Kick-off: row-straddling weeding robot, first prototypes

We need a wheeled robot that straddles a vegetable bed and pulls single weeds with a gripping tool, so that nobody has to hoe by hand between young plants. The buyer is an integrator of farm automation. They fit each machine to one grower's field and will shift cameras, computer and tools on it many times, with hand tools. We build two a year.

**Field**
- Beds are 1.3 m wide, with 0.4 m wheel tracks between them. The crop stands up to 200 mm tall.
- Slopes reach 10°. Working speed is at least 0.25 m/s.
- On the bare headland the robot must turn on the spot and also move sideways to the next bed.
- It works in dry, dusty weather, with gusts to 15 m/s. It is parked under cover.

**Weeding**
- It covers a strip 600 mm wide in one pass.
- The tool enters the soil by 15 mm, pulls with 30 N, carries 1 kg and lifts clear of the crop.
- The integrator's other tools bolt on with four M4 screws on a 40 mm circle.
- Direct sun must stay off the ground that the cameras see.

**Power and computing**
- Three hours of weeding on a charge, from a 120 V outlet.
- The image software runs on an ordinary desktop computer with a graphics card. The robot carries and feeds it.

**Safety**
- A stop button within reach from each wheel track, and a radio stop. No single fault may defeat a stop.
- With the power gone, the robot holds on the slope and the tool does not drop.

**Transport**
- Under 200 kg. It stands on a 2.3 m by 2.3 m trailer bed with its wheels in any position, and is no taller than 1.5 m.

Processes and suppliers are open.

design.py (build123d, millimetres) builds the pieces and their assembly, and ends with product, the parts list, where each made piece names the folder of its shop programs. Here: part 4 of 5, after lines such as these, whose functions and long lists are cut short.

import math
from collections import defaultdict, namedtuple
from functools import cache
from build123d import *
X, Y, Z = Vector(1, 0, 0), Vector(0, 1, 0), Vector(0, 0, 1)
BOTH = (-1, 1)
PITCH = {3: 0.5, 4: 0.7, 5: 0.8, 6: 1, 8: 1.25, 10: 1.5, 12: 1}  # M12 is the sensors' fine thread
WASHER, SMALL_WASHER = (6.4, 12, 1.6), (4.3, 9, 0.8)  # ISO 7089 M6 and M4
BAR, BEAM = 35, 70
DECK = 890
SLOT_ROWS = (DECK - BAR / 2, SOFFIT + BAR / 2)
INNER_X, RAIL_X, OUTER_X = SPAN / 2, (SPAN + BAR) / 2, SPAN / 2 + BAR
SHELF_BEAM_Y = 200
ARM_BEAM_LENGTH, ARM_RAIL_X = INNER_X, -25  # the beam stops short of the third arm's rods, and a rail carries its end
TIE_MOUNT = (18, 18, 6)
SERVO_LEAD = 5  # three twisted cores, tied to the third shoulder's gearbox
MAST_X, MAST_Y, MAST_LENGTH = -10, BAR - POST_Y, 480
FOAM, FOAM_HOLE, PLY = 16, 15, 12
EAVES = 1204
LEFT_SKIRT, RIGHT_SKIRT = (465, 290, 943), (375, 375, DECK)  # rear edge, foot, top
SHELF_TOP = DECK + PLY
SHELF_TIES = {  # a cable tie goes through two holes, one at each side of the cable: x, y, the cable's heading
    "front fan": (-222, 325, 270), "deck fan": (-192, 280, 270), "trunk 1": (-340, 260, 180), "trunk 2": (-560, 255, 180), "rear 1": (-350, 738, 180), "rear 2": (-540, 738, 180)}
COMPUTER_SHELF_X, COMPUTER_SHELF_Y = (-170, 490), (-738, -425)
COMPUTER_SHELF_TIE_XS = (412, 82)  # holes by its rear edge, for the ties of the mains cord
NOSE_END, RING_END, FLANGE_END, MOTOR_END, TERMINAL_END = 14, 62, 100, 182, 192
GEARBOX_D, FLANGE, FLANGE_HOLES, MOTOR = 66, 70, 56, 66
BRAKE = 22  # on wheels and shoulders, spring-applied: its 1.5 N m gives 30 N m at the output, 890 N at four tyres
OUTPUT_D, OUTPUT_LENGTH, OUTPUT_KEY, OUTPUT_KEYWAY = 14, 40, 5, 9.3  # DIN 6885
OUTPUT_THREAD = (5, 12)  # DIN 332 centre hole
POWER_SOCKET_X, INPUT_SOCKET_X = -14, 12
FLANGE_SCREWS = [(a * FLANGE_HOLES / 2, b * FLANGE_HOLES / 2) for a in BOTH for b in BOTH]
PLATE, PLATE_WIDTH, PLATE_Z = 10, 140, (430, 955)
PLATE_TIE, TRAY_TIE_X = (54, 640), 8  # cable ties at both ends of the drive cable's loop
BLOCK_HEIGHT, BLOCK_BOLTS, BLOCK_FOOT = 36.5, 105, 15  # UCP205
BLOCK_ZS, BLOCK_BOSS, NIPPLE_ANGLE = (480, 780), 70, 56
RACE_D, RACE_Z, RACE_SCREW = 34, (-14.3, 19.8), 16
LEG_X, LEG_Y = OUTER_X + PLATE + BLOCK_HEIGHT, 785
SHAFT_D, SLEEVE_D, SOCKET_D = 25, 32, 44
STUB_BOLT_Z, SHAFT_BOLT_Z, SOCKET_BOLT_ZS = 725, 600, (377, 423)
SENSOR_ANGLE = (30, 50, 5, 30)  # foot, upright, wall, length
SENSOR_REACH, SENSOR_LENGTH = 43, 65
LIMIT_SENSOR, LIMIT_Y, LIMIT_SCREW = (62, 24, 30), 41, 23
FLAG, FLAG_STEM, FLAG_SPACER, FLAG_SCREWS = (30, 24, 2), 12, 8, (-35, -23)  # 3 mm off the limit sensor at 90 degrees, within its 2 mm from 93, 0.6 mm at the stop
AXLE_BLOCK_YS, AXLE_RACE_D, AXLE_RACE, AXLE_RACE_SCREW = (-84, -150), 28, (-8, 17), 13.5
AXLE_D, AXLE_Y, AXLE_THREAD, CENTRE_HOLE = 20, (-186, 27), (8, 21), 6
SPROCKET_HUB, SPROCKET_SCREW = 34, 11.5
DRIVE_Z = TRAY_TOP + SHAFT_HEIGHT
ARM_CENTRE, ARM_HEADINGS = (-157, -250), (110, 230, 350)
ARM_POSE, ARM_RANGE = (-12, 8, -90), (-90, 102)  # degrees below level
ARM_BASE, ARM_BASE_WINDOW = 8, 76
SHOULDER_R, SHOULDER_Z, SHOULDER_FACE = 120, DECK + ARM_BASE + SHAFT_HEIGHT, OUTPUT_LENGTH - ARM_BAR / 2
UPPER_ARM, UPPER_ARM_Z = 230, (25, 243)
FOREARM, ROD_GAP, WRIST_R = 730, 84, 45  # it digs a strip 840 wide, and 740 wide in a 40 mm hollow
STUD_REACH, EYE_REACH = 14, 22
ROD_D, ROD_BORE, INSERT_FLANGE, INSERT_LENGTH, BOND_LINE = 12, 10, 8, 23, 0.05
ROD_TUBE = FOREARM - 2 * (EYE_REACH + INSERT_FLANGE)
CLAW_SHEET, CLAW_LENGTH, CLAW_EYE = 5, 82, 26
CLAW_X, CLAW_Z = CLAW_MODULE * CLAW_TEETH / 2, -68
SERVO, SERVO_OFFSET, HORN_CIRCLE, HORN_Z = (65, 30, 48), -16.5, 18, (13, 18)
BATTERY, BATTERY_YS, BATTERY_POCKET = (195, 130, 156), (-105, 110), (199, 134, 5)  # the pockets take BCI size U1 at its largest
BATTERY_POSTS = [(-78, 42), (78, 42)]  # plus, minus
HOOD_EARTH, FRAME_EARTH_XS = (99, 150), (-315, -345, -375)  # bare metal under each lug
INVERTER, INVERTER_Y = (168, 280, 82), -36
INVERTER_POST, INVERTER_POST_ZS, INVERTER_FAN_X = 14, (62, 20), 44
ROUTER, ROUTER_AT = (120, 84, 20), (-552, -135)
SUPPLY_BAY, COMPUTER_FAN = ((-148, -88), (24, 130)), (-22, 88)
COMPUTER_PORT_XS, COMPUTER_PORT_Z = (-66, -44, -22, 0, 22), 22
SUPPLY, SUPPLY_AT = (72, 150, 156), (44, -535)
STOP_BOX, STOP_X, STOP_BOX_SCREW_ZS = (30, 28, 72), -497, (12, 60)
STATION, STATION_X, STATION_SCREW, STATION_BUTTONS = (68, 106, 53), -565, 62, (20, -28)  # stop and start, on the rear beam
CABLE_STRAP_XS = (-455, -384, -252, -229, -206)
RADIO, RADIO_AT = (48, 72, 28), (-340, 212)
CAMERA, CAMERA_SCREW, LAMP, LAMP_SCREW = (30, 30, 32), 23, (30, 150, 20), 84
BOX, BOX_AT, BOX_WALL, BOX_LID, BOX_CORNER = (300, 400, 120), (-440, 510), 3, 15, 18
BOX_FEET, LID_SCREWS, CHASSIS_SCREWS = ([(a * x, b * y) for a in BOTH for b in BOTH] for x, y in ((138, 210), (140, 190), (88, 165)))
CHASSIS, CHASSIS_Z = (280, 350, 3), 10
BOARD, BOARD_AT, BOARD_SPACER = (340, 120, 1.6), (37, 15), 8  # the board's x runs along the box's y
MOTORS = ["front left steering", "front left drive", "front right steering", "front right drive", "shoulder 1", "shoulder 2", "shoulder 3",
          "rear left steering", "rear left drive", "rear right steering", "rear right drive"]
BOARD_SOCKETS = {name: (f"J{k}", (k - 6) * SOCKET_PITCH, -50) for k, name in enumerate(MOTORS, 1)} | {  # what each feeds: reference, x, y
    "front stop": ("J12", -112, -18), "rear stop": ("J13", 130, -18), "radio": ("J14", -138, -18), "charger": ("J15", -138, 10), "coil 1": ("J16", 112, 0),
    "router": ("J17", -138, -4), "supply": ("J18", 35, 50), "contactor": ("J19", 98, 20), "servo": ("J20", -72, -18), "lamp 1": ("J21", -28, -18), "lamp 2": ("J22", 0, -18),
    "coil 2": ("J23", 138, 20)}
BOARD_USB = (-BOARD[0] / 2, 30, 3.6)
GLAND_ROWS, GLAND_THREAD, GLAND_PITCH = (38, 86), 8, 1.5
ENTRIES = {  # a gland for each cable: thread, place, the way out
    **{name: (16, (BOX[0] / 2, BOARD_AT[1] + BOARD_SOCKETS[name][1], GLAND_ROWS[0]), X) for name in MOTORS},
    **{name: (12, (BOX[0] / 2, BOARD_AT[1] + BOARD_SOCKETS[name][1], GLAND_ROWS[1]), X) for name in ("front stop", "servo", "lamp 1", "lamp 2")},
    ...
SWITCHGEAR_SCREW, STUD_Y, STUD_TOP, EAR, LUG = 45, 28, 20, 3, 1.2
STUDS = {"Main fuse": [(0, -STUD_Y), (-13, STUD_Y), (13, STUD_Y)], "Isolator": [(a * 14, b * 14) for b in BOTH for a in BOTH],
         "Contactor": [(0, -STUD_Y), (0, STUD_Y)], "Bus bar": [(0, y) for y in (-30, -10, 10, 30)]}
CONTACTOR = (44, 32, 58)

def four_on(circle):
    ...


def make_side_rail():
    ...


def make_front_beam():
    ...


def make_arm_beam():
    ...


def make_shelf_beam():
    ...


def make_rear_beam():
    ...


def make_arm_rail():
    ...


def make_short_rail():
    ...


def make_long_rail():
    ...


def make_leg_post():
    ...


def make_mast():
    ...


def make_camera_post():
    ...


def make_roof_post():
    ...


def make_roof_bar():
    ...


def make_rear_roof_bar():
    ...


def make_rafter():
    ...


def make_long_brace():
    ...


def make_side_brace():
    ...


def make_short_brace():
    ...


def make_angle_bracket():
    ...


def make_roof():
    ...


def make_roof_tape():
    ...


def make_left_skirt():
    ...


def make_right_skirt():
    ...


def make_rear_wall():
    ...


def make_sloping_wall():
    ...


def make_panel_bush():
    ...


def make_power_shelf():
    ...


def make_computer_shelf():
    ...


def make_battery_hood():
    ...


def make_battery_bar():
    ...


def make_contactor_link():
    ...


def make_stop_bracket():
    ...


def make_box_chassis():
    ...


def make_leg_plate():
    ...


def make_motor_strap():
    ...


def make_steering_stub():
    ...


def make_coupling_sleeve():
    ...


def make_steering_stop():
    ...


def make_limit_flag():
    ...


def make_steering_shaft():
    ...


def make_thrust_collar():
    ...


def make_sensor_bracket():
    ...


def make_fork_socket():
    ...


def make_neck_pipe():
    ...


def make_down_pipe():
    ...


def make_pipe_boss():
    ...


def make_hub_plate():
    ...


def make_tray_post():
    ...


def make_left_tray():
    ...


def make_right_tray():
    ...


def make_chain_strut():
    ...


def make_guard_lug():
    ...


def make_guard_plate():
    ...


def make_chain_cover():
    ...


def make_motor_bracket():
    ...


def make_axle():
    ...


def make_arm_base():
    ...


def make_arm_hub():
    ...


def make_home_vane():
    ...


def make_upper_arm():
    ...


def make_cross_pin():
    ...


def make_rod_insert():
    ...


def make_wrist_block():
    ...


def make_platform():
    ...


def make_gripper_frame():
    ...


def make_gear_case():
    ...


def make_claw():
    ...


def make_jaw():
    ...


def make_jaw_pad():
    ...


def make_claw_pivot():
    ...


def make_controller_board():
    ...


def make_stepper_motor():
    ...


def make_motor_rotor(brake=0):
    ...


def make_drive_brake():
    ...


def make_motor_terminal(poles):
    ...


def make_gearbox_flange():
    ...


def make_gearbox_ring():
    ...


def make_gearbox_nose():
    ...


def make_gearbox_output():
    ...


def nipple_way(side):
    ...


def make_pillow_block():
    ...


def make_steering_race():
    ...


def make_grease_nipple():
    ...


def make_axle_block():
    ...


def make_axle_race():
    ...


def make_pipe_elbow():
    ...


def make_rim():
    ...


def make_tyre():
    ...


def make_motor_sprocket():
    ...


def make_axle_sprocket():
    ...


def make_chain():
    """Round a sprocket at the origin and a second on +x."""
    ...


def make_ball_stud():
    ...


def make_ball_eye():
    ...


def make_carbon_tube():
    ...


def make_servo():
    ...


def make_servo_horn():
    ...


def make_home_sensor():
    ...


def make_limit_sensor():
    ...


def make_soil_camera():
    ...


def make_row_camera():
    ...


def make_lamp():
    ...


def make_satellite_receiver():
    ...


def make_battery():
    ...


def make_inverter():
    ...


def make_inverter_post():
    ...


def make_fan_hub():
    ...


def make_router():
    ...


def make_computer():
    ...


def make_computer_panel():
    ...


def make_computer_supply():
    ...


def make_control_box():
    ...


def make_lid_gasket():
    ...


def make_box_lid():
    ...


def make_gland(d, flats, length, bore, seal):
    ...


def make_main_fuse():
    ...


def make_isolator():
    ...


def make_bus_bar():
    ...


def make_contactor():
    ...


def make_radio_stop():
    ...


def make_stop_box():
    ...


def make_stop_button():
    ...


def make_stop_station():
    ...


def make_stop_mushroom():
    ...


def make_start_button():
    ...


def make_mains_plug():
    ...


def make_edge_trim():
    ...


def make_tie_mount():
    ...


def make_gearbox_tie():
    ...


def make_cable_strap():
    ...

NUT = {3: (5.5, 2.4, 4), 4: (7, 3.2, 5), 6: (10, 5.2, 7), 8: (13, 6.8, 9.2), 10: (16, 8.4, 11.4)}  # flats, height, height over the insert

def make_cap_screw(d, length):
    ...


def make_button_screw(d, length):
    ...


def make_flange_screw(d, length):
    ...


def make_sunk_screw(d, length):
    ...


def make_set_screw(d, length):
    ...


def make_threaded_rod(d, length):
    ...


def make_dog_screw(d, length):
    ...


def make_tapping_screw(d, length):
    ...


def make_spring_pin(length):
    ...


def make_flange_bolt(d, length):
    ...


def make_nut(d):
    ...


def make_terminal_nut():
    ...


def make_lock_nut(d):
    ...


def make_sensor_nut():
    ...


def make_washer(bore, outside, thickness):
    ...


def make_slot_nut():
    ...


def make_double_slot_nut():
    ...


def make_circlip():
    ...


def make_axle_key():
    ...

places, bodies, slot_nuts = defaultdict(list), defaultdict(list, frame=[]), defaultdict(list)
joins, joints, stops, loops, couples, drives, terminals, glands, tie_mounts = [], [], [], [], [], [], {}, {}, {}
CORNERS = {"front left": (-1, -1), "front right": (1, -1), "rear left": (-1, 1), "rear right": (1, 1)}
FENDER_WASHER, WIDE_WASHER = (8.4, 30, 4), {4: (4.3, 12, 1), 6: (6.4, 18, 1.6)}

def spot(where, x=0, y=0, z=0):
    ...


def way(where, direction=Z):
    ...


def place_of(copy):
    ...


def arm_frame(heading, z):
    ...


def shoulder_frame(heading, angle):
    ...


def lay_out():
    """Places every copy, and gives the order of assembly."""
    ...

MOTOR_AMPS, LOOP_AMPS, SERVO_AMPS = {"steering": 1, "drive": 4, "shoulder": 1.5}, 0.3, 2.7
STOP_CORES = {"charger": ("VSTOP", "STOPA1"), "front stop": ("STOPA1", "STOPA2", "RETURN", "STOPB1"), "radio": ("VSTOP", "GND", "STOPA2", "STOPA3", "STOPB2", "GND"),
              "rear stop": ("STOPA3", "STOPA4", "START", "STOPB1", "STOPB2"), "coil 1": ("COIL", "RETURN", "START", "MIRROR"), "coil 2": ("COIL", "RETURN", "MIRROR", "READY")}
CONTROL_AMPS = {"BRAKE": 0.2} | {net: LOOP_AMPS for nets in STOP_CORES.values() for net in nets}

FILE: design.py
INSIDE_BOX = {"motor": 63, "front stop": 130, "servo": 130, "lamp 1": 130, "lamp 2": 130, "rear stop": 89, "radio": 115, "router": 110, "charger": 115}  # free lengths, socket to gland
SHELF, WALLED, ROOFED = "Power shelf-1", "Rear wall-2", "Satellite receiver-1"
GRIPPER_PLUG, SERVO_CORES = (ARM_RAIL_X + BAR / 2 + 10, 70, DECK - 10), (("VSERVO", "GND", "PWM"), ("red", "black", "white"))


def harness(name, after, ends, holds, runs, **conductors):
    return {"name": name.capitalize(), "after": after, "ends": ends, "holds": holds, "runs": runs, **conductors}


def sockets(*names):
    return {BOARD_SOCKETS[name][0]: {"board": "Controller board-1", "ref": BOARD_SOCKETS[name][0], "keyed": "label", "fitted_in_place": True}
            | ({"exit": X} if name in MOTORS else {}) for name in names}


def end(on, by, at, out, **more):
    return {"on": on, "by": by, "at": at, "out": out, **more}


def tape(on, at, along):
    return {"by": "tape", "on": on, "at": at, "along": along}


def tie(on, at, along):
    return {"tie": on, "at": at, "along": along}


def shelf_ties(bundle, *names):
    """Ties through the power shelf, round a bundle of that diameter."""
    return {name: tie(SHELF, (x, y, SHELF_TOP + bundle / 2), X.rotate(Axis.Z, heading)) for name, (x, y, heading) in SHELF_TIES.items() if name in names}


def slot_ties(row, bundle, along):
    """Ties on a row of mounts, round a bundle of that diameter."""
    return {name: tie(mount, spot(place_of(mount), z=TIE_MOUNT[2] + bundle / 2), along) for name, mount in tie_mounts.items() if name.startswith(row)}


def through_glands(*names):
    return {f"{name} gland": {"by": glands[name], "at": spot(place_of(glands[name]), z=8), "along": ENTRIES[name][2]} for name in names}


def from_board(name, *onward):
    """A run from its socket to its gland, and on from there."""
    return [BOARD_SOCKETS[name][0], INSIDE_BOX["motor" if name in MOTORS else name], f"{name} gland", *onward]


def motor_cores(joint):
    return [f"VM{BOARD_SOCKETS[joint][0][1:]}", "GND", "RS485A", "RS485B"] + ["BRAKE"] * ("steering" not in joint)


def motor_plug(joint, by=None, x=POWER_SOCKET_X):
    at, by = place_of(terminals[joint]), by or f"pluggable 5.08 {len(motor_cores(joint))}"
    return end(terminals[joint], by, spot(at, x, 0, -TERMINAL_END), -way(at), row=way(at, X), fitted_in_place=True)  # screw terminals, wired once the cable lies


def ring(copy, stud, out):
    piece = copy.rpartition("-")[0]
    at = (*BATTERY_POSTS[stud], BATTERY[2] + 3) if piece == "Battery" else (*STUDS[piece][stud], STUD_TOP)
    return end(copy, "ring M6", spot(place_of(copy), *at), out, row=way(place_of(copy)))


def cable(kind, d, start, finish, nets, colours, amps, first=1):
    return {"kind": kind, "d": d, "from": start, "to": finish,
            "cores": [[net, str(first + k), str(k + 1), colour, amps if k < 2 else CONTROL_AMPS.get(net, 0.01)] for k, (net, colour) in enumerate(zip(nets, colours))]}


def motor_cable(joint):
    cores, amps = motor_cores(joint), next(a for kind, a in MOTOR_AMPS.items() if kind in joint)
    return cable(f"{len(cores)}x0.75 screened robot cable {'grey' if 'drive' in joint else 'black'}", {4: 6.9, 5: 7.5}[len(cores)], BOARD_SOCKETS[joint][0], joint,
                 cores, ("red", "black", "white", "blue", "brown"), amps)


def pair(name, nets, amps):
    return cable("2x0.5 cable black", 5, BOARD_SOCKETS[name][0], name, nets, ("red", "black"), amps)


def stop_cable(name):
    nets = STOP_CORES[name]
    section = {4: 0.5, 5: 0.34, 6: 0.25}[len(nets)]
    return cable(f"{len(nets)}x{section} cable black", 5.7, BOARD_SOCKETS[name][0], name, nets, ("red", "black", "white", "blue", "brown", "grey"), LOOP_AMPS)


def sensor_cable(sensor, first):
    return {"kind": "3x0.34 cable grey", "d": 4.7, "from": "motor", "to": sensor,
            "cores": [[net, str(first + k), pin, colour, 0.02] for k, (net, pin, colour) in enumerate((("VS", "1", "brown"), ("GND", "3", "blue"), (sensor.upper(), "4", "black")))]}


def usb(start, finish):
    return {"kind": "USB cable black", "d": 4.8, "from": start, "to": finish, "amps": 0.4}


def wire_front():
    """One trunk along the left rail and the front beam."""
    motors = MOTORS[:6]
    ends = sockets("front stop", *motors) | {joint: motor_plug(joint) for joint in motors}
    ends["front stop"] = end("Stop box-1", "lead", spot(place_of("Stop box-1"), -STOP_BOX[0] / 2, 0, 50), -X)
    holds = through_glands("front stop", *motors) | shelf_ties(23, "front fan", "trunk 1", "trunk 2") | slot_ties("left rail", 23, -Y) | slot_ties("corner", 21, X)
    holds |= slot_ties("front beam", 14.5, X) | {"deck": tape("Computer shelf-1", (-75, -660, 906), (0.5, 1, 0))}
    holds |= {f"strap {k}": {"by": f"Cable strap-{k}", "at": (x, -748, 896), "along": X} for k, x in enumerate(CABLE_STRAP_XS, 1) if k in (1, 2, 5)}  # the last three lie side by side
    runs = [from_board(name, length, "front fan") for name, length in zip([*motors, "front stop"], (100, 125, 150, 180, 210, 245, 155))]
    runs += [{"via": ["front fan", 155, "trunk 1", 223, "trunk 2", 622, (-640, 228, 915), (-663, 150, 916), (-663, 0, 916), (-663, -190, 916), "left rail 1",
                      141, "left rail 2", 141, "left rail 3", 225, (-630, -695, 900), "corner 1"], "cover": "ties"},
             ["corner 1", 120, "strap 1", 71, "strap 2", 179, "strap 5", 145, "front beam 1", 303, "front beam 2", 313, "front beam 3"],
             ["left rail 1", 315, (-615, -350, 915), (-530, -290, 940), "shoulder 1"], ["left rail 3", 305, (-640, -670, 935), (-590, -760, 950), "front stop"],
             ["strap 5", 180, (-150, -738, 910), "deck", 200, "shoulder 2"]]
    for k, (side, s, branch, up, over) in enumerate((("left", -1, "left rail 3", 385, 360), ("right", 1, "front beam 3", 355, 335)), 1):
        skirt_top = (LEFT_SKIRT, RIGHT_SKIRT)[k - 1][2]
        ends[f"front {side} drive"]["exit"] = X * s
        holds |= {f"{side} skirt": tape(f"{side.capitalize()} skirt-1", (s * (OUTER_X + FOAM + 4), -695, 790), -Z), f"{side} leg": tie(f"Leg plate-{k}", (s * 689.5, PLATE_TIE[0] + 8 - LEG_Y, PLATE_TIE[1]), -Z),
                  f"{side} tray": tie(f"{side.capitalize()} tray-1", (s * (LEG_X - TRAY_TIE_X), -727.5, DRIVE_Z - POWER_SOCKET_X), X * s)}
        runs += [[branch, up, (s * 655, -735, 960), (s * 680, -745, 1050), (s * 715, -770, 1068), f"front {side} steering"],
                 [branch, over, (s * 650, -680, skirt_top + 12), (s * 700, -685, skirt_top + 15), (s * 720, -690, skirt_top - 40), f"{side} skirt", 160, f"{side} leg",
                  380, (s * 725, -700, 530), (s * 795, -715, 430), f"{side} tray", 65, f"front {side} drive"]]  # the steering loop hangs outboard
    return [harness("front", WALLED, ends, holds, runs, cables=[*map(motor_cable, motors), stop_cable("front stop")])]


def wire_deck():
    """Third shoulder, gripper, lamps, and the data lines along the right."""
    fed = ("shoulder 3", "servo", "lamp 1", "lamp 2")
    ends = sockets(*fed) | {f"port {k}": port(k) for k in (3, 4, 5)} | {
        "shoulder 3": motor_plug("shoulder 3"), "servo": end("Arm rail-1", "Superseal 3", GRIPPER_PLUG, Y, row=Z, mates="Gripper.plug"),
        "controller": end("Controller board-1", "micro USB", spot(place_of("Controller board-1"), *BOARD_USB), -Y, row=X),
        "soil camera": end("Soil camera-1", "USB-C", spot(place_of("Soil camera-1"), CAMERA[0] / 2, 0, 18), X, row=Y),
        "row camera": end("Row camera-1", "lead", spot(place_of("Row camera-1"), CAMERA[0] / 2, 0, 16), X)}
    ends |= {f"lamp {k}": end(f"Lamp-{k}", "lead", spot(at, LAMP[0] / 2, 50, 10), way(at, X)) for k, at in enumerate(places["Lamp"], 1)}
    holds = through_glands("controller", *fed) | shelf_ties(16, "deck fan") | slot_ties("shelf beam", 16, X) | slot_ties("long rail", 11, -Y) | {
        "side": tape("Computer shelf-1", (430, -480, 908), -Y), "front": tape("Computer shelf-1", (430, -700, 908), -Y)}
    holds["controller gland"]["after"] = glands["controller"]
    runs = [*(from_board(name, length, "deck fan") for name, length in zip(fed, (335, 245, 285, 315))),
            ["controller", 33, "controller gland", 410, (-390, 262, 932), (-250, 250, 930), "shelf beam 1"],
            {"via": ["deck fan", 165, "shelf beam 1", 212, "shelf beam 2", 465, (400, 195, 897), "long rail 1", 373, "long rail 2", 165, "side", 225, "front"], "cover": "ties"},
            ["shelf beam 1", 280, (10, 120, 925), "shoulder 3"], ["shelf beam 1", 195, (0, 180, 905), "servo"], ["shelf beam 2", 230, (200, 250, 870), "lamp 2"], ["long rail 1", 195, (520, -70, 875), "lamp 1"],
            ["soil camera", 195, (545, -255, 875), "long rail 2"], ["row camera", 195, (545, 115, 875), "long rail 1"],
            ["front", 300, (390, -780, 922), (270, -790, 925), "port 3"], ["front", 265, (390, -770, 920), (290, -783, 925), "port 4"], ["front", 230, (390, -760, 920), (305, -776, 924), "port 5"]]
    cables = [motor_cable("shoulder 3"), pair("lamp 1", ("VAUX", "LAMP"), 0.25), pair("lamp 2", ("VAUX", "LAMP"), 0.25),
              cable("3x0.75 cable black", 5.7, BOARD_SOCKETS["servo"][0], "servo", *SERVO_CORES, SERVO_AMPS), usb("port 3", "row camera"), usb("port 4", "controller"), usb("port 5", "soil camera")]
    return [harness("deck", WALLED, ends, holds, runs, cables=cables)]


def wire_gripper():
    """From a plug on the arm rail along the third arm. The jacket is off where the cores twist over the shoulder."""
    base, arm, tool = arm_frame(ARM_HEADINGS[2], SHOULDER_Z), shoulder_frame(ARM_HEADINGS[2], ARM_POSE[2]), place_of("Gripper frame-1")
    tube, outside = place_of("Carbon tube-6"), SHOULDER_R + MOTOR / 2 + 3
    on_arm = lambda r: tie("Upper arm-3", spot(arm, r, 13, 7), way(arm, X))
    on_tube = lambda z: tie("Carbon tube-6", spot(tube, z=z) + way(tube).cross(way(base, Y)).normalized() * 9.5, way(tube))
    ends = {"plug": end("Arm rail-1", "Superseal 3", GRIPPER_PLUG, -Y, row=Z, mates="Deck.servo"),
            "servo": end("Servo-1", "lead", spot(place_of("Servo-1"), SERVO_OFFSET + SERVO[0] / 2, 0, -24), way(tool, X))}
    ends["jacket"] = {"on": "Upper arm-3", "by": "strip", "at": spot(arm, 158, 13, 7), "along": way(arm, X)}
    holds = {"motor": tape("Drive motor-7", spot(base, outside, 170), way(base, -Y)), "gearbox": {"by": "Gearbox tie-1", "at": spot(place_of("Gearbox tie-1"), (GEARBOX_D + SERVO_LEAD) / 2), "along": way(base, -Y)},
             "arm": on_arm(140), "elbow": on_arm(180), "rod top": on_tube(95), "rod foot": on_tube(430), "wrist": tie("Wrist block-3", spot(tool, WRIST_R + 13, 0, 14), -Z)}
    runs = [{"via": ["plug", 190, "motor", 135, spot(base, outside + 20, 90), "gearbox", 180, spot(base, outside + 15, 18, 45), "arm", 18, "jacket"], "cover": "twisted"},
            ["jacket", 22, "elbow", 252, spot(arm, UPPER_ARM - 10, 18, 26), spot(arm, UPPER_ARM + 18, 28, -5), "rod top", 336, "rod foot", 335, spot(tool, 60, 15, 110), "wrist",
             165, spot(tool, 72, 22, -45), spot(tool, 76, 62, -66), "servo"]]
    wires = [[net, f"plug.{k}", f"jacket.{k}", f"0.75 mm2 silicone {colour}", SERVO_AMPS if k < 3 else 0.01] for k, (net, colour) in enumerate(zip(*SERVO_CORES), 1)]
    return [harness("gripper", WALLED, ends, holds, runs, wires=wires, cables=[cable("3x0.75 silicone robot cable black", 5.7, "jacket", "servo", *SERVO_CORES, SERVO_AMPS)])]


def port(number, by="USB-A"):
    return end("Computer panel-1", by, spot(place_of("Computer-1"), COMPUTER_PORT_XS[number - 1], 1, COMPUTER_PORT_Z), -Y, row=X)


def wire_rear():
    """Two cables to each rear leg."""
    found = []
    ways = {"left": (shelf_ties(14.5, "rear 1", "rear 2"), ["rear 1", 193, "rear 2"], (310, 285), [(-215, 690, 915)]),
            "right": (slot_ties("rear beam", 14.5, X), ["rear beam 1", 283, "rear beam 2", 283, "rear beam 3"], (290, 275), [])}
    for k, (side, s, up, over) in enumerate((("left", -1, 335, 230), ("right", 1, 370, 265)), 3):
        (holds, trunk, lengths, turn), (steering, drive) = ways[side], (f"rear {side} {kind}" for kind in ("steering", "drive"))
        ends = sockets(steering, drive) | {steering: motor_plug(steering), drive: motor_plug(drive) | {"exit": X * s}}
        holds |= through_glands(steering, drive) | slot_ties(f"rear {side}", 7.5, -Z) | {
            "leg": tie(f"Leg plate-{k}", (s * 680, LEG_Y - PLATE_WIDTH / 2 - 4.5, PLATE_TIE[1]), -Z),
            "tray": tie(f"{'Right' if s < 0 else 'Left'} tray-2", (s * (LEG_X - TRAY_TIE_X), 727.5, DRIVE_Z - POWER_SOCKET_X), X * s)}
        runs = [*(from_board(joint, length, *turn, trunk[0]) for joint, length in zip((steering, drive), lengths)), trunk,
                [trunk[-1], up, (s * 640, 760, 960), (s * 672, 775, 1050), (s * 715, 780, 1068), steering],
                [trunk[-1], over, (s * 610, 715, 925), (s * 665, 692, 915), f"rear {side} 1", 201, "leg", 380, (s * 725, 700, 530), (s * 795, 715, 430), "tray", 65, drive]]
        found.append(harness(f"rear {side}", WALLED, ends, holds, runs, cables=[motor_cable(steering), motor_cable(drive)]))
    return found


def wire_near_box():
    """The contactors' coils and mirror contacts, the rear stop, the radio stop, and the router's supply with the charger's contact."""
    one = lambda name, far, run: harness(name, WALLED, sockets(name) | {name: far}, through_glands(name), [from_board(name, *run, name)], cables=[stop_cable(name)])
    ends = sockets("router", "charger") | {"router": end("Router-1", "barrel", spot(place_of("Router-1"), 20, ROUTER[1] / 2, 9), Y),
                                           "charger": end("Inverter-1", "pluggable 3.81 2", spot(place_of("Inverter-1"), 42, INVERTER[1] / 2, 62), Y, row=X, fitted_in_place=True)}
    holds = through_glands("router", "charger") | {"hood": tape("Battery hood-1", (-460, 190, 1065), Z), "inverter": tape("Inverter-1", (-532, 40, 1170), -Y)}
    coils = [harness(name, WALLED, sockets(name) | {name: end(copy, "lead", spot(place_of(copy), 0, -CONTACTOR[1] / 2, 52), X)}, {}, [[BOARD_SOCKETS[name][0], length, name]],
                     cables=[stop_cable(name)]) for name, copy, length in (("coil 1", "Contactor-1", 140), ("coil 2", "Contactor-2", 110))]
    return [*coils,
            one("rear stop", end("Stop station-1", "lead", spot(place_of("Stop station-1"), STATION[0] / 2, 0, 26), Z), [265, (-450, 768, 985), (-530, 775, 975)]),
            one("radio", end("Radio stop-1", "lead", spot(place_of("Radio stop-1"), -8, 22, RADIO[2]), Z), [130]),
            harness("hood", WALLED, ends, holds, [from_board("router", 175, "hood", 255, (-495, 150, 1175), "inverter", 115, "router"), from_board("charger", 165, "hood", 135, "charger")],
                    cables=[pair("router", ("+12V", "GND"), 0.5), pair("charger", STOP_CORES["charger"], LOOP_AMPS)])]


def wire_sensors():
    found = []
    inputs = lambda joint, k: {"motor": motor_plug(joint, "pluggable 3.81 6", INPUT_SOCKET_X),
                               "home": end(f"Home sensor-{k}", "M12 4", spot(places["Home sensor"][k - 1], z=SENSOR_LENGTH), way(places["Home sensor"][k - 1]))}
    for k, (name, (sx, sy)) in enumerate(CORNERS.items(), 1):
        at = lambda out, y, z: (sx * (OUTER_X + out), sy * LEG_Y + y, z)
        ends = inputs(f"{name} steering", k) | {"limit": end(f"Limit sensor-{k}", "lead", at(25, -LIMIT_Y - LIMIT_SENSOR[1] / 2, STUB_BOLT_Z), -Y)}
        holds = {"low": tape(f"Leg plate-{k}", at(6, -75, 790), Z), "high": tape(f"Leg plate-{k}", at(6, -75, 940), Z)}
        runs = [["home", 215, at(25, -155, 665), at(5, -115, 690), "low"], ["limit", 85, "low", 152, "high", 190, at(20, -45, 1050), "motor"]]
        found.append(harness(f"{name} sensors", WALLED, ends, holds, runs, cables=[sensor_cable("home", 1), sensor_cable("limit", 4)]))
    for k, heading in enumerate(ARM_HEADINGS, 1):
        base = arm_frame(heading, DECK + ARM_BASE)
        holds = {"base": tape("Arm base-1", spot(base, 50, 10, 3), way(base, Y)),
                 "side": tape(f"Drive motor-{k + 4}", spot(base, SHOULDER_R - MOTOR / 2 - 3, 219, 32), way(base, Y))}
        run = ["home", 205, spot(base, 68, -142, 33), "base", 228, spot(base, 58, 120, 5), "side", 155, spot(base, 105, 286, 16), spot(base, 130, 286, 36), "motor"]
        found.append(harness(f"shoulder {k} sensor", WALLED, inputs(f"shoulder {k}", k + 4), holds, [run], cables=[sensor_cable("home", 1)]))
    return found


def wire_batteries():
    """Heavy leads with ring lugs, each on a stud of its own."""
    def lead(name, after, net, a, b, run, amps, **holds):
        sleeved = {"cover": "red sleeve"} if net in ("BAT", "VINV") else {}  # the two plus leads that leave the box
        holds |= through_glands(name) if name in ENTRIES else {}
        return harness(name, after, {"a": a | {"fitted_in_place": True}, "b": b}, holds, [{"via": ["a", *run, "b"], **sleeved}], wires=[heavy(net, "a.1", "b.1", amps)])

    def twin(name, nets, a, b, runs):
        ref = BOARD_SOCKETS[name][0]
        return harness(name, WALLED, {ref: sockets(name)[ref] | {"out": -X, "amps": 76, "mm2": 16}, "a": a, "b": b}, {}, [[ref, *run, to] for run, to in zip(runs, "ab")],
                       wires=[heavy(net, f"{ref}.{k}", f"{to}.1", board) for k, (net, to) in enumerate(zip(nets, "ab"), 1)])

    board, inverter, clamped = 29, 24, "Battery bar-1"
    both = board + inverter
    heavy = lambda net, a, b, amps: [net, a, b, f"{16 if amps == both else 10} mm2 flex {'black' if net == 'GND' else 'red'}", amps]
    post = lambda copy, out: end(copy, "ring M6", spot(place_of(copy), z=INVERTER_POST), out, row=-Y)
    return [lead("battery link", clamped, "MID", ring("Battery-1", 1, Y), ring("Battery-2", 0, -Y), [115], both),
            lead("battery plus", clamped, "BAT", ring("Main fuse-1", 0, -Y), ring("Battery-1", 0, Y), [52, "battery plus gland", 455, (-650, 230, 975), (-665, 170, 1010), (-660, 60, 1040)], both),
            lead("battery minus", clamped, "GND", ring("Bus bar-1", 0, -Y), ring("Battery-2", 1, -X), [50, "battery minus gland", 395, (-570, 235, 990), (-660, 200, 1030), (-665, 110, 1055)], both),
            lead("inverter link", clamped, "FUSED30", ring("Main fuse-1", 1, Y), ring("Isolator-1", 0, (0, -1, -0.2)), [58], inverter),
            lead("board link", clamped, "FUSED40", ring("Main fuse-1", 2, Y), ring("Isolator-1", 1, (0, -0.7, -0.7)), [100, (-555, 485, 926)], board),
            lead("inverter plus", WALLED, "VINV", ring("Isolator-1", 2, -Y), post("Plus post-1", (-0.4, 0, -1)),
                 [190, "inverter plus gland", 210, "hood", 680, (-665, 115, 1092), (-705, 30, 1035), (-705, -130, 990), (-655, -235, 968), (-575, -230, 1030)], inverter,
                 hood=tie("Battery hood-1", (-629, 165, 1088.8), -Y)),
            lead("inverter minus", WALLED, "GND", ring("Bus bar-1", 1, (0.8, -0.6, 0)), post("Minus post-1", X), [83, "inverter minus gland", 240, "hood", 455, (-438, 0, 1094), (-450, -185, 1104)], inverter,
                 hood=tie("Battery hood-1", (-437, 165, 1088.5), -Y)),
            twin("supply", ("GND", "+24V"), ring("Bus bar-1", 3, Y), ring("Isolator-1", 3, Y), ([153], [125])),
            twin("contactor", ("+24V", "VMOT"), ring("Contactor-1", 0, X), ring("Contactor-2", 0, X), ([60], [60]))]


def wire_computer():
    """Mains cords, the computer's own supply, and the data lines along the mast."""
    mains = lambda colour, amps: cable(f"3x1 flex cable {colour} 600 V", 6.5, "a", "b", ("L", "N", "PE"), ("black", "white", "green-yellow"), amps)
    under_roof = lambda x, y, r: tape("Roof-1", (x, y, EAVES - r), -Y)
    supply = lambda by, z, **more: end("Computer supply-1", by, spot(place_of("Computer supply-1"), 0, -SUPPLY[1] / 2, z), -Y, **more)
    inverter, router, plug = place_of("Inverter-1"), place_of("Router-1"), place_of("Mains plug-1")

    def loom(name, rails, z0, z1, length):
        """A lead of the supply, to its socket behind the empty bay. Rails: by pin."""
        bay = end("Computer-1", f"Mini-Fit 2x{len(rails) // 2}", spot(place_of("Computer-1"), sum(SUPPLY_BAY[0]) / 2, 130, z1), -Y, row=X, keyed="housing")
        wires = [[f"PC_{rail}", f"a.{k}", f"b.{k}", "AWG18 black", 2 if rail in ("GND", "3V3", "5V", "12V") else 0.1] for k, rail in enumerate(rails, 1) if rail != "-"]
        run = {"via": ["a", length, (48, -700, SHELF_TOP + z0), (86, -738, SHELF_TOP + (z0 + z1) / 2), (127, -700, SHELF_TOP + z1), "b"], "cover": "braid"}
        return harness(f"{name} loom", WALLED, {"a": supply("lead", z0), "b": bay}, {}, [run], wires=wires)

    outlet = end("Inverter-1", "C13", spot(inverter, 0, INVERTER[1] / 2, 35), Y, row=X)
    return [harness("charging cord", "Mains plug-1", {"a": end("Inverter-1", "lead", spot(inverter, 81, -90, 42), X), "b": end("Mains plug-1", "mould", plug.position, -way(plug))},
                    slot_ties("cord rail", 6.5, -Y) | slot_ties("cord beam", 6.5, -Z),
                    [["a", 645, (-415, -150, 1100), (-440, -200, 1020), (-490, -300, 965), (-600, -490, 900), "cord rail 1",
                      305, (-625, -760, 930), "cord beam 1", 205, (-622, -800, 700), "b"]], cables=[mains("yellow", 4)]),
            harness("computer cord", WALLED, {"a": outlet, "b": supply("C13", 120, row=X)},
                    slot_ties("mains top", 6.5, X) | slot_ties("mains beam", 6.5, X) | slot_ties("mains rail", 6.5, -Y)
                    | {f"shelf {k}": tie("Computer shelf-1", (x, COMPUTER_SHELF_Y[1] + 3.5, DECK + PLY / 2), -X) for k, x in enumerate(COMPUTER_SHELF_TIE_XS, 1)},
                    [["a", 565, (-500, 225, 1100), (-400, 235, 1010), (-250, 195, 915), "mains top 1", 250, (-70, 182, 902), (-25, 176, 900), "mains beam 1", 273, "mains beam 2",
                      155, "mains rail 1", 202, "mains rail 2", 202, "mains rail 3", 115, "shelf 1", 333, "shelf 2",
                      455, (10, -440, 915), (0, -560, 920), (0, -660, 960), (25, -700, 1010), "b"]], cables=[mains("black", 3)]),
            loom("mainboard", "3V3 3V3 GND 5V GND 5V GND OK 5VSB 12V 12V 3V3 3V3 N12V GND ON GND GND GND - 5V 5V 5V GND".split(), 75, 85, 320),  # ATX12V
            loom("processor", ["GND"] * 4 + ["12V"] * 4, 50, 62, 320), loom("graphics", ["12V"] * 3 + ["GND"] * 5, 28, 42, 320),  # EPS12V and PCI Express
            harness("mast", ROOFED, {"router": end("Router-1", "RJ45", spot(router, ROUTER[0] / 2, -10, 9), X, row=Y), "port 1": port(1), "port 2": port(2, "RJ45"),
                                     "receiver": end(ROOFED, "lead", place_of(ROOFED).position, -Z)},
                    {"rear": under_roof(-420, -260, 3), "front": under_roof(-420, -560, 3), "bar": tape("Roof bar-1", (-200, -723, 1180), X),
                     "high": tape("Mast-1", (MAST_X, -758, 1090), -Z), "low": tape("Mast-1", (MAST_X, -758, 1000), -Z)},
                    [["router", 150, "rear", 310, "front", 355, (-385, -715, 1190), "bar", 250, (-60, -755, 1160), "high", 92, "low"],
                     ["receiver", 390, (-360, -590, 1165), (-368, -700, 1172), (-320, -732, 1176), "bar"],
                     ["low", 265, (50, -780, 935), (145, -785, 928), "port 1"], ["low", 305, (50, -790, 930), (160, -798, 928), "port 2"]],
                    cables=[{"kind": "Cat6 black", "d": 5.5, "from": "router", "to": "port 2"}, usb("port 1", "receiver")])]


def wire_earth():
    """The inverter's case, the hood and battery minus each have a lead to a screw of their own on the frame."""
    frame = lambda k: end(f"Flange bolt M6x10-{k + 1}", "ring M6", (FRAME_EARTH_XS[k], SHELF_BEAM_Y - BAR / 2, SLOT_ROWS[1]), Z, row=-Y)

    def lead(name, a, b, run, net="PE"):
        return harness(name, WALLED, {"a": a, "b": b}, through_glands(name) if name in ENTRIES else {}, [["a", *run, "b"]], wires=[[net, "a.1", "b.1", "6 mm2 flex green-yellow"]])

    return [lead("inverter earth", end("Inverter-1", "ferrule", spot(place_of("Inverter-1"), 68, INVERTER[1] / 2, 40), Y), frame(0), [390, (-430, 148, 1120), (-335, 150, 1010)]),
            lead("hood earth", end("Nut M6-1", "ring M6", spot(place_of("Nut M6-1"), z=NUT[6][1]), X, row=Y), frame(1), [260, (-365, 178, 1010), (-345, 172, 920)]),
            lead("frame bond", ring("Bus bar-1", 2, (0.9, -0.4, 0)) | {"fitted_in_place": True}, frame(2), [125, "frame bond gland", 265, (-435, 235, 980), (-382, 176, 925)], "GND>PE")]


def wire_up():
    return wire_batteries() + wire_front() + wire_deck() + wire_gripper() + wire_rear() + wire_near_box() + wire_sensors() + wire_computer() + wire_earth()


# ---------------------------------------------------------------- the product

GEARMOTOR = "closed-loop stepper motor 24 V 2 N m with encoder and RS-485 driver, on planetary gearbox 20:1"
BRAKED_GEARMOTOR = ("closed-loop stepper motor 24 V 2 N m with encoder, RS-485 driver and spring-applied brake 1.5 N m 5 W, "
                    "on planetary gearbox 20:1 with tapered roller output, for 2500 N of side load at mid shaft")
UCP205 = "pillow block bearing UCP205, sealed, 25 mm"
KP004 = "pillow block bearing KP004, sealed, 20 mm"
WHEEL = "wheel 11x4.00-5 with lugged pneumatic tyre, 20 mm keyed hub"
BALL_LINK = "high-angle rod end ball joint M6 with M5 stud"
GRIP_SERVO = "servo 12 V, 150 kg cm, with adjustable current limit and disc horn"
CHARGER = "inverter-charger 24 V to 120 V 500 W for LiFePO4, with two fans and a contact that opens on mains"
PC = "desktop computer with graphics card"
STOP = "latching emergency stop button 24 V 3 A with two break contacts, in box with two M4 inserts"
STOP_AND_START = "control station IP65 24 V 3 A: latching 40 mm emergency stop button with two break contacts, and start button"
LID = "lid with gasket for polycarbonate enclosure IP65 400 x 300"
FLANGE_SCREW, FLANGE_BOLT = "flanged button head screw ISO 7380-2", "serrated flange lock bolt ISO 4162"


def copies(piece, shape):
    return [where * shape for where in places[piece]]


def made(piece, material, finish, **more):
    return {piece: {"folder": piece.lower().replace(" ", "_"), "material": material, "finish": finish, **more}}


def bought(name, finish, grams, **more):
    return {"bought": name, "finish": finish, "grams": grams, **more}


def thread(d, start, run, male=False, pitch=None):
    return {"male": male, "d": d, "pitch": pitch or PITCH[d], "from": start, "to": Vector(start) + run}

def screw(kind, d, length):
    return bought(f"{kind} M{d}x{length}", "zinc steel", round(0.006 * d * d * (length + 1.5 * d)), threads=[thread(d, (0, 0, 0), -Z * length, male=True)])


def stud_threads(piece):
    return [thread(6, (x, y, STUD_TOP), Z * 10, male=True) for x, y in STUDS[piece]]


if __name__ == "__main__":
    order = lay_out()
    harnesses = wire_up()
    assembly = Compound(children=[
        *copies("Side rail", make_side_rail()),  # Side rail
        *copies("Front beam", make_front_beam()),  # Front beam
        *copies("Arm beam", make_arm_beam()),  # Arm beam
        *copies("Shelf beam", make_shelf_beam()),  # Shelf beam
        *copies("Rear beam", make_rear_beam()),  # Rear beam
        *copies("Arm rail", make_arm_rail()),  # Arm rail
        *copies("Short rail", make_short_rail()),  # Short rail
        *copies("Long rail", make_long_rail()),  # Long rail
        *copies("Leg post", make_leg_post()),  # Leg post
        *copies("Long brace", make_long_brace()),  # Long brace
        *copies("Side brace", make_side_brace()),  # Side brace
        *copies("Short brace", make_short_brace()),  # Short brace
        *copies("Mast", make_mast()),  # Mast
        *copies("Camera post", make_camera_post()),  # Camera post
        *copies("Roof post", make_roof_post()),  # Roof post
        *copies("Roof bar", make_roof_bar()),  # Roof bar
        *copies("Rear roof bar", make_rear_roof_bar()),  # Rear roof bar
        *copies("Rafter", make_rafter()),  # Rafter
        *copies("Angle bracket", make_angle_bracket()),  # Angle bracket
        *copies("Upper arm", make_upper_arm()),  # Upper arm
        *copies("Sensor bracket", make_sensor_bracket()),  # Sensor bracket
        *copies("Jaw", make_jaw()),  # Jaw
        *copies("Roof", make_roof()),  # Roof
        *copies("Left skirt", make_left_skirt()),  # Left skirt
        *copies("Right skirt", make_right_skirt()),  # Right skirt
        *copies("Rear wall", make_rear_wall()),  # Rear wall
        *copies("Sloping wall", make_sloping_wall()),  # Sloping wall
        *copies("Panel bush", make_panel_bush()),  # Panel bush
        *copies("Power shelf", make_power_shelf()),  # Power shelf
        *copies("Computer shelf", make_computer_shelf()),  # Computer shelf
        *copies("Battery hood", make_battery_hood()),  # Battery hood
        *copies("Battery bar", make_battery_bar()),  # Battery bar
        *copies("Box chassis", make_box_chassis()),  # Box chassis
        *copies("Contactor link", make_contactor_link()),  # Contactor link
        *copies("Stop bracket", make_stop_bracket()),  # Stop bracket
        *copies("Leg plate", make_leg_plate()),  # Leg plate
        *copies("Motor strap", make_motor_strap()),  # Motor strap
        *copies("Steering stub", make_steering_stub()),  # Steering stub
        *copies("Coupling sleeve", make_coupling_sleeve()),  # Coupling sleeve
        *copies("Steering stop", make_steering_stop()),  # Steering stop
        *copies("Limit flag", make_limit_flag()),  # Limit flag
        *copies("Steering shaft", make_steering_shaft()),  # Steering shaft
        *copies("Thrust collar", make_thrust_collar()),  # Thrust collar
        *copies("Fork socket", make_fork_socket()),  # Fork socket
        *copies("Neck pipe", make_neck_pipe()),  # Neck pipe
        *copies("Down pipe", make_down_pipe()),  # Down pipe
        *copies("Pipe boss", make_pipe_boss()),  # Pipe boss
        *copies("Hub plate", make_hub_plate()),  # Hub plate
        *copies("Tray post", make_tray_post()),  # Tray post
        *copies("Left tray", make_left_tray()),  # Left tray
        *copies("Right tray", make_right_tray()),  # Right tray
        *copies("Chain strut", make_chain_strut()),  # Chain strut
        *copies("Guard lug", make_guard_lug()),  # Guard lug
        *copies("Guard plate", make_guard_plate()),  # Guard plate
        *copies("Chain cover", make_chain_cover()),  # Chain cover
        *copies("Motor bracket", make_motor_bracket()),  # Motor bracket
        *copies("Axle", make_axle()),  # Axle
        *copies("Arm base", make_arm_base()),  # Arm base
        *copies("Arm hub", make_arm_hub()),  # Arm hub
        *copies("Home vane", make_home_vane()),  # Home vane
        *copies("Cross pin", make_cross_pin()),  # Cross pin
        *copies("Rod insert", make_rod_insert()),  # Rod insert
        *copies("Wrist block", make_wrist_block()),  # Wrist block
        *copies("Platform", make_platform()),  # Platform
        *copies("Gripper frame", make_gripper_frame()),  # Gripper frame
        *copies("Claw", make_claw()),  # Claw
        *copies("Jaw pad", make_jaw_pad()),  # Jaw pad
        *copies("Claw pivot", make_claw_pivot()),  # Claw pivot
        *copies("Gear case", make_gear_case()),  # Gear case
        *copies("Controller board", make_controller_board()),  # Controller board
        *copies("Stepper motor", make_stepper_motor()),  # Stepper motor
        *copies("Motor rotor", make_motor_rotor()),  # Motor rotor
        *copies("Motor terminal", make_motor_terminal(4)),  # Motor terminal
        *copies("Gearbox flange", make_gearbox_flange()),  # Gearbox flange
        *copies("Gearbox ring", make_gearbox_ring()),  # Gearbox ring
        *copies("Gearbox nose", make_gearbox_nose()),  # Gearbox nose
        *copies("Gearbox output", make_gearbox_output()),  # Gearbox output
        *copies("Drive motor", make_stepper_motor()),  # Drive motor
        *copies("Drive rotor", make_motor_rotor(BRAKE)),  # Drive rotor
        *copies("Drive terminal", make_motor_terminal(5)),  # Drive terminal
        *copies("Drive brake", make_drive_brake()),  # Drive brake
        *copies("Drive flange", make_gearbox_flange()),  # Drive flange
        *copies("Drive ring", make_gearbox_ring()),  # Drive ring
        *copies("Drive nose", make_gearbox_nose()),  # Drive nose
        *copies("Drive output", make_gearbox_output()),  # Drive output
        *copies("Upper pillow block", make_pillow_block()),  # Upper pillow block
        *copies("Lower pillow block", make_pillow_block()),  # Lower pillow block
        *copies("Upper grease nipple", make_grease_nipple()),  # Upper grease nipple
        *copies("Lower grease nipple", make_grease_nipple()),  # Lower grease nipple
        *copies("Steering race", make_steering_race()),  # Steering race
        *copies("Axle block", make_axle_block()),  # Axle block
        *copies("Axle race", make_axle_race()),  # Axle race
        *copies("Pipe elbow", make_pipe_elbow()),  # Pipe elbow
        *copies("Rim", make_rim()),  # Rim
        *copies("Tyre", make_tyre()),  # Tyre
        *copies("Motor sprocket", make_motor_sprocket()),  # Motor sprocket
        *copies("Axle sprocket", make_axle_sprocket()),  # Axle sprocket
        *copies("Chain", make_chain()),  # Chain
        *copies("Ball stud", make_ball_stud()),  # Ball stud
        *copies("Ball eye", make_ball_eye()),  # Ball eye
        *copies("Carbon tube", make_carbon_tube()),  # Carbon tube
        *copies("Servo", make_servo()),  # Servo
        *copies("Servo horn", make_servo_horn()),  # Servo horn
        *copies("Home sensor", make_home_sensor()),  # Home sensor
        *copies("Limit sensor", make_limit_sensor()),  # Limit sensor
        *copies("Soil camera", make_soil_camera()),  # Soil camera
        *copies("Row camera", make_row_camera()),  # Row camera
        *copies("Lamp", make_lamp()),  # Lamp
        *copies("Satellite receiver", make_satellite_receiver()),  # Satellite receiver
        *copies("Battery", make_battery()),  # Battery
        *copies("Inverter", make_inverter()),  # Inverter
        *copies("Plus post", make_inverter_post()),  # Plus post
        *copies("Minus post", make_inverter_post()),  # Minus post
        *copies("Mains plug", make_mains_plug()),  # Mains plug
        *copies("Fan hub", make_fan_hub()),  # Fan hub
        *copies("Router", make_router()),  # Router
        *copies("Computer", make_computer()),  # Computer
        *copies("Computer panel", make_computer_panel()),  # Computer panel
        *copies("Computer supply", make_computer_supply()),  # Computer supply
        *copies("Control box", make_control_box()),  # Control box
        *copies("Box lid", make_box_lid()),  # Box lid
        *copies("Lid gasket", make_lid_gasket()),  # Lid gasket
        *copies("Gland M12", make_gland(12, 15, 22, 6.5, 5.7)),  # Gland M12
        *copies("Gland M16", make_gland(16, 19, 25, 10, 7.4)),  # Gland M16
        *copies("Split gland", make_gland(16, 19, 25, 10, 4.8)),  # Split gland
        *copies("Main fuse", make_main_fuse()),  # Main fuse
        *copies("Isolator", make_isolator()),  # Isolator
        *copies("Bus bar", make_bus_bar()),  # Bus bar
        *copies("Contactor", make_contactor()),  # Contactor
        *copies("Radio stop", make_radio_stop()),  # Radio stop
        *copies("Stop box", make_stop_box()),  # Stop box
        *copies("Stop button", make_stop_button()),  # Stop button
        *copies("Stop station", make_stop_station()),  # Stop station
        *copies("Stop mushroom", make_stop_mushroom()),  # Stop mushroom
        *copies("Start button", make_start_button()),  # Start button
        *copies("Cable strap", make_cable_strap()),  # Cable strap
        *copies("Gearbox tie", make_gearbox_tie()),  # Gearbox tie
        *copies("Edge trim", make_edge_trim()),  # Edge trim
        *copies("Roof tape", make_roof_tape()),  # Roof tape
        *copies("Tie mount", make_tie_mount()),  # Tie mount
        *copies("Slot nut", make_slot_nut()),  # Slot nut
        *copies("Double slot nut", make_double_slot_nut()),  # Double slot nut
        *copies("Terminal nut", make_terminal_nut()),  # Terminal nut
        *copies("Axle key", make_axle_key()),  # Axle key
        *copies("Circlip", make_circlip()),  # Circlip
        *copies("Washer M4", make_washer(*SMALL_WASHER)),  # Washer M4
        *copies("Washer M6", make_washer(*WASHER)),  # Washer M6
        *copies("Wide washer M4", make_washer(*WIDE_WASHER[4])),  # Wide washer M4
        *copies("Wide washer M6", make_washer(*WIDE_WASHER[6])),  # Wide washer M6
        *copies("Fender washer M8", make_washer(*FENDER_WASHER)),  # Fender washer M8
        *copies("Board spacer", make_washer(3.2, 7, BOARD_SPACER)),  # Board spacer
        *copies("Flag spacer", make_washer(5.3, 10, FLAG_SPACER)),  # Flag spacer
        *copies("Cap screw M3x5", make_cap_screw(3, 5)),  # Cap screw M3x5
        *copies("Cap screw M3x14", make_cap_screw(3, 14)),  # Cap screw M3x14
        *copies("Cap screw M4x8", make_cap_screw(4, 8)),  # Cap screw M4x8
        *copies("Cap screw M4x10", make_cap_screw(4, 10)),  # Cap screw M4x10
        *copies("Cap screw M4x12", make_cap_screw(4, 12)),  # Cap screw M4x12
        *copies("Cap screw M4x20", make_cap_screw(4, 20)),  # Cap screw M4x20
        *copies("Cap screw M4x25", make_cap_screw(4, 25)),  # Cap screw M4x25
        *copies("Cap screw M4x35", make_cap_screw(4, 35)),  # Cap screw M4x35
        *copies("Cap screw M4x40", make_cap_screw(4, 40)),  # Cap screw M4x40
        *copies("Cap screw M5x12", make_cap_screw(5, 12)),  # Cap screw M5x12
        *copies("Cap screw M5x16", make_cap_screw(5, 16)),  # Cap screw M5x16
        *copies("Cap screw M6x10", make_cap_screw(6, 10)),  # Cap screw M6x10
        *copies("Cap screw M6x12", make_cap_screw(6, 12)),  # Cap screw M6x12
        *copies("Cap screw M6x16", make_cap_screw(6, 16)),  # Cap screw M6x16
        *copies("Cap screw M6x20", make_cap_screw(6, 20)),  # Cap screw M6x20
        *copies("Cap screw M6x30", make_cap_screw(6, 30)),  # Cap screw M6x30
        *copies("Threaded rod M6x200", make_threaded_rod(6, 200)),  # Threaded rod M6x200
        *copies("Button screw M5x14", make_button_screw(5, 14)),  # Button screw M5x14
        *copies("Button screw M6x22", make_button_screw(6, 22)),  # Button screw M6x22
        *copies("Button screw M8x20", make_button_screw(8, 20)),  # Button screw M8x20
        *copies("Sunk screw M4x12", make_sunk_screw(4, 12)),  # Sunk screw M4x12
        *copies("Sunk screw M6x16", make_sunk_screw(6, 16)),  # Sunk screw M6x16
        *copies("Set screw M5x6", make_set_screw(5, 6)),  # Set screw M5x6
        *copies("Set screw M5x8", make_set_screw(5, 8)),  # Set screw M5x8
        *copies("Set screw M6x6", make_set_screw(6, 6)),  # Set screw M6x6
        *copies("Dog screw M5x8", make_dog_screw(5, 8)),  # Dog screw M5x8
        *copies("Tapping screw 4.2x13", make_tapping_screw(4.2, 13)),  # Tapping screw 4.2x13
        *copies("Spring pin 8x30", make_spring_pin(30)),  # Spring pin 8x30
        *copies("Spring pin 8x40", make_spring_pin(40)),  # Spring pin 8x40
        *copies("Nut M6", make_nut(6)),  # Nut M6
        *copies("Lock nut M3", make_lock_nut(3)),  # Lock nut M3
        *copies("Lock nut M4", make_lock_nut(4)),  # Lock nut M4
        *copies("Lock nut M6", make_lock_nut(6)),  # Lock nut M6
        *copies("Lock nut M10", make_lock_nut(10)),  # Lock nut M10
        *copies("Flange screw M6x10", make_flange_screw(6, 10)),  # Flange screw M6x10
        *copies("Flange screw M6x20", make_flange_screw(6, 20)),  # Flange screw M6x20
        *copies("Flange screw M6x25", make_flange_screw(6, 25)),  # Flange screw M6x25
        *copies("Flange bolt M6x10", make_flange_bolt(6, 10)),  # Flange bolt M6x10
        *copies("Flange bolt M6x16", make_flange_bolt(6, 16)),  # Flange bolt M6x16
        *copies("Flange bolt M6x40", make_flange_bolt(6, 40)),  # Flange bolt M6x40
        *copies("Flange bolt M6x55", make_flange_bolt(6, 55)),  # Flange bolt M6x55
        *copies("Flange bolt M8x18", make_flange_bolt(8, 18)),  # Flange bolt M8x18
        *copies("Flange bolt M10x40", make_flange_bolt(10, 40)),  # Flange bolt M10x40
        *copies("Sensor nut", make_sensor_nut()),  # Sensor nut
    ])
    tips = spot(place_of("Claw-1"), CLAW_X, -CLAW_LENGTH, CLAW_SHEET / 2)
    grease_ports = [thread(6, nipple_way(s) * (BLOCK_BOSS / 2), nipple_way(s) * -6) for s in BOTH]
    flange_threads = [thread(5, (x, y, -RING_END), -Z * 12) for x, y in FLANGE_SCREWS]
    shaft_threads = [thread(OUTPUT_THREAD[0], (0, 0, OUTPUT_LENGTH), -Z * OUTPUT_THREAD[1])]
    box_threads = [thread(d, at, out * -GLAND_THREAD, pitch=GLAND_PITCH) for d, at, out in ENTRIES.values()]
    box_threads += [thread(4, (x, y, BOX[2] - BOX_LID), -Z * 12) for x, y in LID_SCREWS] + [thread(4, (x, y, CHASSIS_Z), -Z * 8) for x, y in CHASSIS_SCREWS]
    steer = lambda angle: {f"{name} steering": angle(sx, sy) for name, (sx, sy) in CORNERS.items()}
    product = {
        "name": "Row-straddling weeding robot",
        "yearly": 2,  # a prototype
        "pieces": {
            **made("Side rail", "aluminium 6063-T6", "aluminium"),
            **made("Front beam", "aluminium 6063-T6", "aluminium"),
            **made("Arm beam", "aluminium 6063-T6", "aluminium"),
            **made("Shelf beam", "aluminium 6063-T6", "aluminium"),
            **made("Rear beam", "aluminium 6063-T6", "aluminium"),
            **made("Arm rail", "aluminium 6063-T6", "aluminium"),
            **made("Short rail", "aluminium 6063-T6", "aluminium"),
            **made("Long rail", "aluminium 6063-T6", "aluminium"),
            **made("Leg post", "aluminium 6063-T6", "aluminium"),
            **made("Long brace", "aluminium 6063-T6", "aluminium"),
            **made("Side brace", "aluminium 6063-T6", "aluminium"),
            **made("Short brace", "aluminium 6063-T6", "aluminium"),
            **made("Mast", "aluminium 6063-T6", "aluminium"),
            **made("Camera post", "aluminium 6063-T6", "aluminium"),
            **made("Roof post", "aluminium 6063-T6", "aluminium"),
            **made("Roof bar", "aluminium 6063-T6", "aluminium"),
            **made("Rear roof bar", "aluminium 6063-T6", "aluminium"),
            **made("Rafter", "aluminium 6063-T6", "aluminium"),
            **made("Angle bracket", "aluminium 6063-T6", "aluminium"),
            **made("Upper arm", "aluminium 6063-T6", "aluminium"),
            **made("Sensor bracket", "aluminium 6063-T6", "aluminium", threads=[thread(12, (0, BLOCK_HEIGHT, 0), X * SENSOR_ANGLE[2])]),
            **made("Jaw", "aluminium 6063-T6", "aluminium"),
            **made("Roof", "foam", "#f1f0ea plastic"),
            **made("Left skirt", "foam", "#b9b8ab plastic"),
            **made("Right skirt", "foam", "#aab0af plastic"),
            **made("Rear wall", "foam", "#c3c9c6 plastic"),
            **made("Sloping wall", "foam", "#aab0af plastic"),
            **made("Panel bush", "aluminium 6061-T6", "aluminium"),
            **made("Power shelf", "plywood", "plywood"),
            **made("Computer shelf", "plywood", "plywood"),
            **made("Battery hood", "aluminium 5052-H32", "black paint"),
            **made("Battery bar", "aluminium 6061-T6", "aluminium"),
            **made("Box chassis", "aluminium 6061-T6", "aluminium"),
            **made("Contactor link", "copper", "copper"),
            **made("Stop bracket", "mild steel S235", "zinc steel"),
            **made("Leg plate", "aluminium 6061-T6", "aluminium"),
            **made("Motor strap", "aluminium 6061-T6", "aluminium"),
            **made("Steering stub", "steel C45", "blackened steel"),
            **made("Coupling sleeve", "structural steel S355", "zinc steel"),
            **made("Steering stop", "mild steel S235", "zinc steel"),
            **made("Limit flag", "mild steel S235", "zinc steel"),
            **made("Steering shaft", "steel C45", "blackened steel"),
            **made("Thrust collar", "mild steel S235", "blackened steel"),
            **made("Fork socket", "mild steel S235", "#9da3a3 paint"),
            **made("Neck pipe", "structural steel S355", "#8d8c84 paint"),
            **made("Down pipe", "structural steel S355", "#55565b paint"),
            **made("Pipe boss", "structural steel S355", "#9a958a paint"),
            **made("Hub plate", "mild steel S235", "#9a958a paint"),
            **made("Tray post", "mild steel S235", "#33373d paint"),
            **made("Left tray", "mild steel S235", "#999793 paint"),
            **made("Right tray", "mild steel S235", "#999793 paint"),
            **made("Chain strut", "mild steel S235", "#33373d paint"),
            **made("Guard lug", "mild steel S235", "#33373d paint"),
            **made("Guard plate", "aluminium 5052-H32", "aluminium"),
            **made("Chain cover", "PA6", "black plastic"),
            **made("Motor bracket", "mild steel S235", "zinc steel"),
            **made("Axle", "steel C45", "blackened steel"),
            **made("Arm base", "aluminium 6061-T6", "aluminium"),
            **made("Arm hub", "aluminium 6061-T6", "aluminium"),
            **made("Home vane", "mild steel S235", "zinc steel"),
            **made("Cross pin", "steel C45", "blackened steel"),
            **made("Rod insert", "aluminium 6061-T6", "aluminium"),
            **made("Wrist block", "aluminium 6061-T6", "aluminium"),
            **made("Platform", "aluminium 6061-T6", "aluminium"),
            **made("Gripper frame", "aluminium 5052-H32", "black paint"),
            **made("Claw", "stainless steel 420", "stainless steel"),
            **made("Jaw pad", "rubber EPDM", "black rubber"),
            **made("Claw pivot", "stainless steel 420", "stainless steel"),
            **made("Gear case", "acetal (POM)", "black plastic"),
            **made("Controller board", "FR4", "green plastic"),
            "Stepper motor": bought(GEARMOTOR, "black paint", 1000),
            "Motor rotor": bought(GEARMOTOR, "steel", 350),
            "Motor terminal": bought(GEARMOTOR, "#62b56a plastic", 10),
            "Gearbox flange": bought(GEARMOTOR, "aluminium", 280, threads=flange_threads),
            "Gearbox ring": bought(GEARMOTOR, "blackened steel", 420),
            "Gearbox nose": bought(GEARMOTOR, "aluminium", 130),
            "Gearbox output": bought(GEARMOTOR, "steel", 360),
            "Drive motor": bought(BRAKED_GEARMOTOR, "black paint", 1000),
            "Drive rotor": bought(BRAKED_GEARMOTOR, "steel", 350),
            "Drive terminal": bought(BRAKED_GEARMOTOR, "#62b56a plastic", 10),
            "Drive brake": bought(BRAKED_GEARMOTOR, "aluminium", 300),
            "Drive flange": bought(BRAKED_GEARMOTOR, "aluminium", 280, threads=flange_threads),
            "Drive ring": bought(BRAKED_GEARMOTOR, "blackened steel", 420),
            "Drive nose": bought(BRAKED_GEARMOTOR, "aluminium", 190),
            "Drive output": bought(BRAKED_GEARMOTOR, "steel", 360, threads=shaft_threads),
            "Upper pillow block": bought(UCP205, "#2b3448 paint", 650, threads=grease_ports),
            "Lower pillow block": bought(UCP205, "#8f9893 paint", 650, threads=grease_ports),
            "Upper grease nipple": bought("grease nipple M6 with yellow cap", "#dcd23c plastic", 4, threads=[thread(6, (0, 0, 0), -Z * 5, male=True)]),
            "Lower grease nipple": bought("grease nipple M6 with green cap", "#2f9a6a plastic", 4, threads=[thread(6, (0, 0, 0), -Z * 5, male=True)]),
            "Steering race": bought(UCP205, "steel", 130, threads=[thread(6, (-RACE_D / 2, 0, RACE_SCREW), X * ((RACE_D - SHAFT_D) / 2))]),
            "Axle block": bought(KP004, "dark grey paint", 130),
            "Axle race": bought(KP004, "steel", 50, threads=[thread(5, (-AXLE_RACE_D / 2, 0, AXLE_RACE_SCREW), X * ((AXLE_RACE_D - AXLE_D) / 2))]),
            "Pipe elbow": bought("socket-weld elbow 3/4 inch, class 3000, forged steel", "#9c9b92 paint", 260, material="mild steel S235"),
            "Rim": bought(WHEEL, "#cfd0c9 paint", 900),
            "Tyre": bought(WHEEL, "black rubber", 1300, material="rubber NR"),
            "Motor sprocket": bought("sprocket 06B-1, 15 teeth, 14 mm keyed bore", "blackened steel", 130, threads=[thread(5, (-SPROCKET_HUB / 2, 0, SPROCKET_SCREW), X * ((SPROCKET_HUB - OUTPUT_D) / 2))]),
            "Axle sprocket": bought("sprocket 06B-1, 15 teeth, 20 mm keyed bore", "blackened steel", 110, threads=[thread(5, (-SPROCKET_HUB / 2, 0, SPROCKET_SCREW), X * ((SPROCKET_HUB - AXLE_D) / 2))]),
            "Chain": bought("roller chain 06B-1, 60 links with joining link", "blackened steel", 235),
            "Ball stud": bought(BALL_LINK, "steel", 10, threads=[thread(5, (0, 0, -STUD_REACH), -Z * 8, male=True)]),
            "Ball eye": bought(BALL_LINK, "zinc steel", 14, threads=[thread(6, (0, 0, EYE_REACH), Z * 12, male=True)]),
            "Carbon tube": bought(f"carbon fibre tube {ROD_D} x {ROD_BORE} x {ROD_TUBE}", "black plastic", 36),
            "Servo": bought(GRIP_SERVO, "black plastic", 160),
            "Servo horn": bought(GRIP_SERVO, "aluminium", 9, threads=[thread(3, (x, y, HORN_Z[1]), Z * (HORN_Z[0] - HORN_Z[1])) for x, y in four_on(HORN_CIRCLE)]),
            "Home sensor": bought("inductive sensor M12x1, 4 mm range, PNP 24 V, with M12 socket", "nickel", 28, threads=[thread(12, (0, 0, SENSOR_LENGTH - 10), -Z * (SENSOR_LENGTH - 10), male=True)]),
            "Limit sensor": bought("inductive block sensor with side face and slotted holes, 2 mm range, PNP 24 V", "#3f6482 plastic", 70),
            "Soil camera": bought("USB 3 camera 5 V with 6 mm lens", "black plastic", 90),
            "Row camera": bought("USB camera 5 V with wide-angle lens", "grey plastic", 60),
            "Lamp": bought("diffuse LED bar lamp 24 V 6 W", "white plastic", 120),
            "Satellite receiver": bought("USB GNSS receiver 5 V", "white plastic", 110),
            "Battery": bought("LiFePO4 battery 12.8 V 50 Ah, size U1, with 60 A BMS protection and thermistor, for use in series", "black plastic", 5300, threads=[thread(6, (x, y, BATTERY[2] + 3), Z * 10, male=True) for x, y in BATTERY_POSTS]),
            "Inverter": bought(CHARGER, "#24272e paint", 3000),
            "Plus post": bought(CHARGER, "#d8404f plastic", 15, threads=[thread(6, (0, 0, INVERTER_POST), Z * 10, male=True)]),
            "Minus post": bought(CHARGER, "black plastic", 15, threads=[thread(6, (0, 0, INVERTER_POST), Z * 10, male=True)]),
            "Mains plug": bought("mains plug NEMA 5-15P, moulded on the charging cord", "#e8dc3a plastic", 40),
            "Fan hub": bought(CHARGER, "zinc steel", 2),
            "Router": bought("wireless router 12 V 6 W with two aerials", "black plastic", 200),
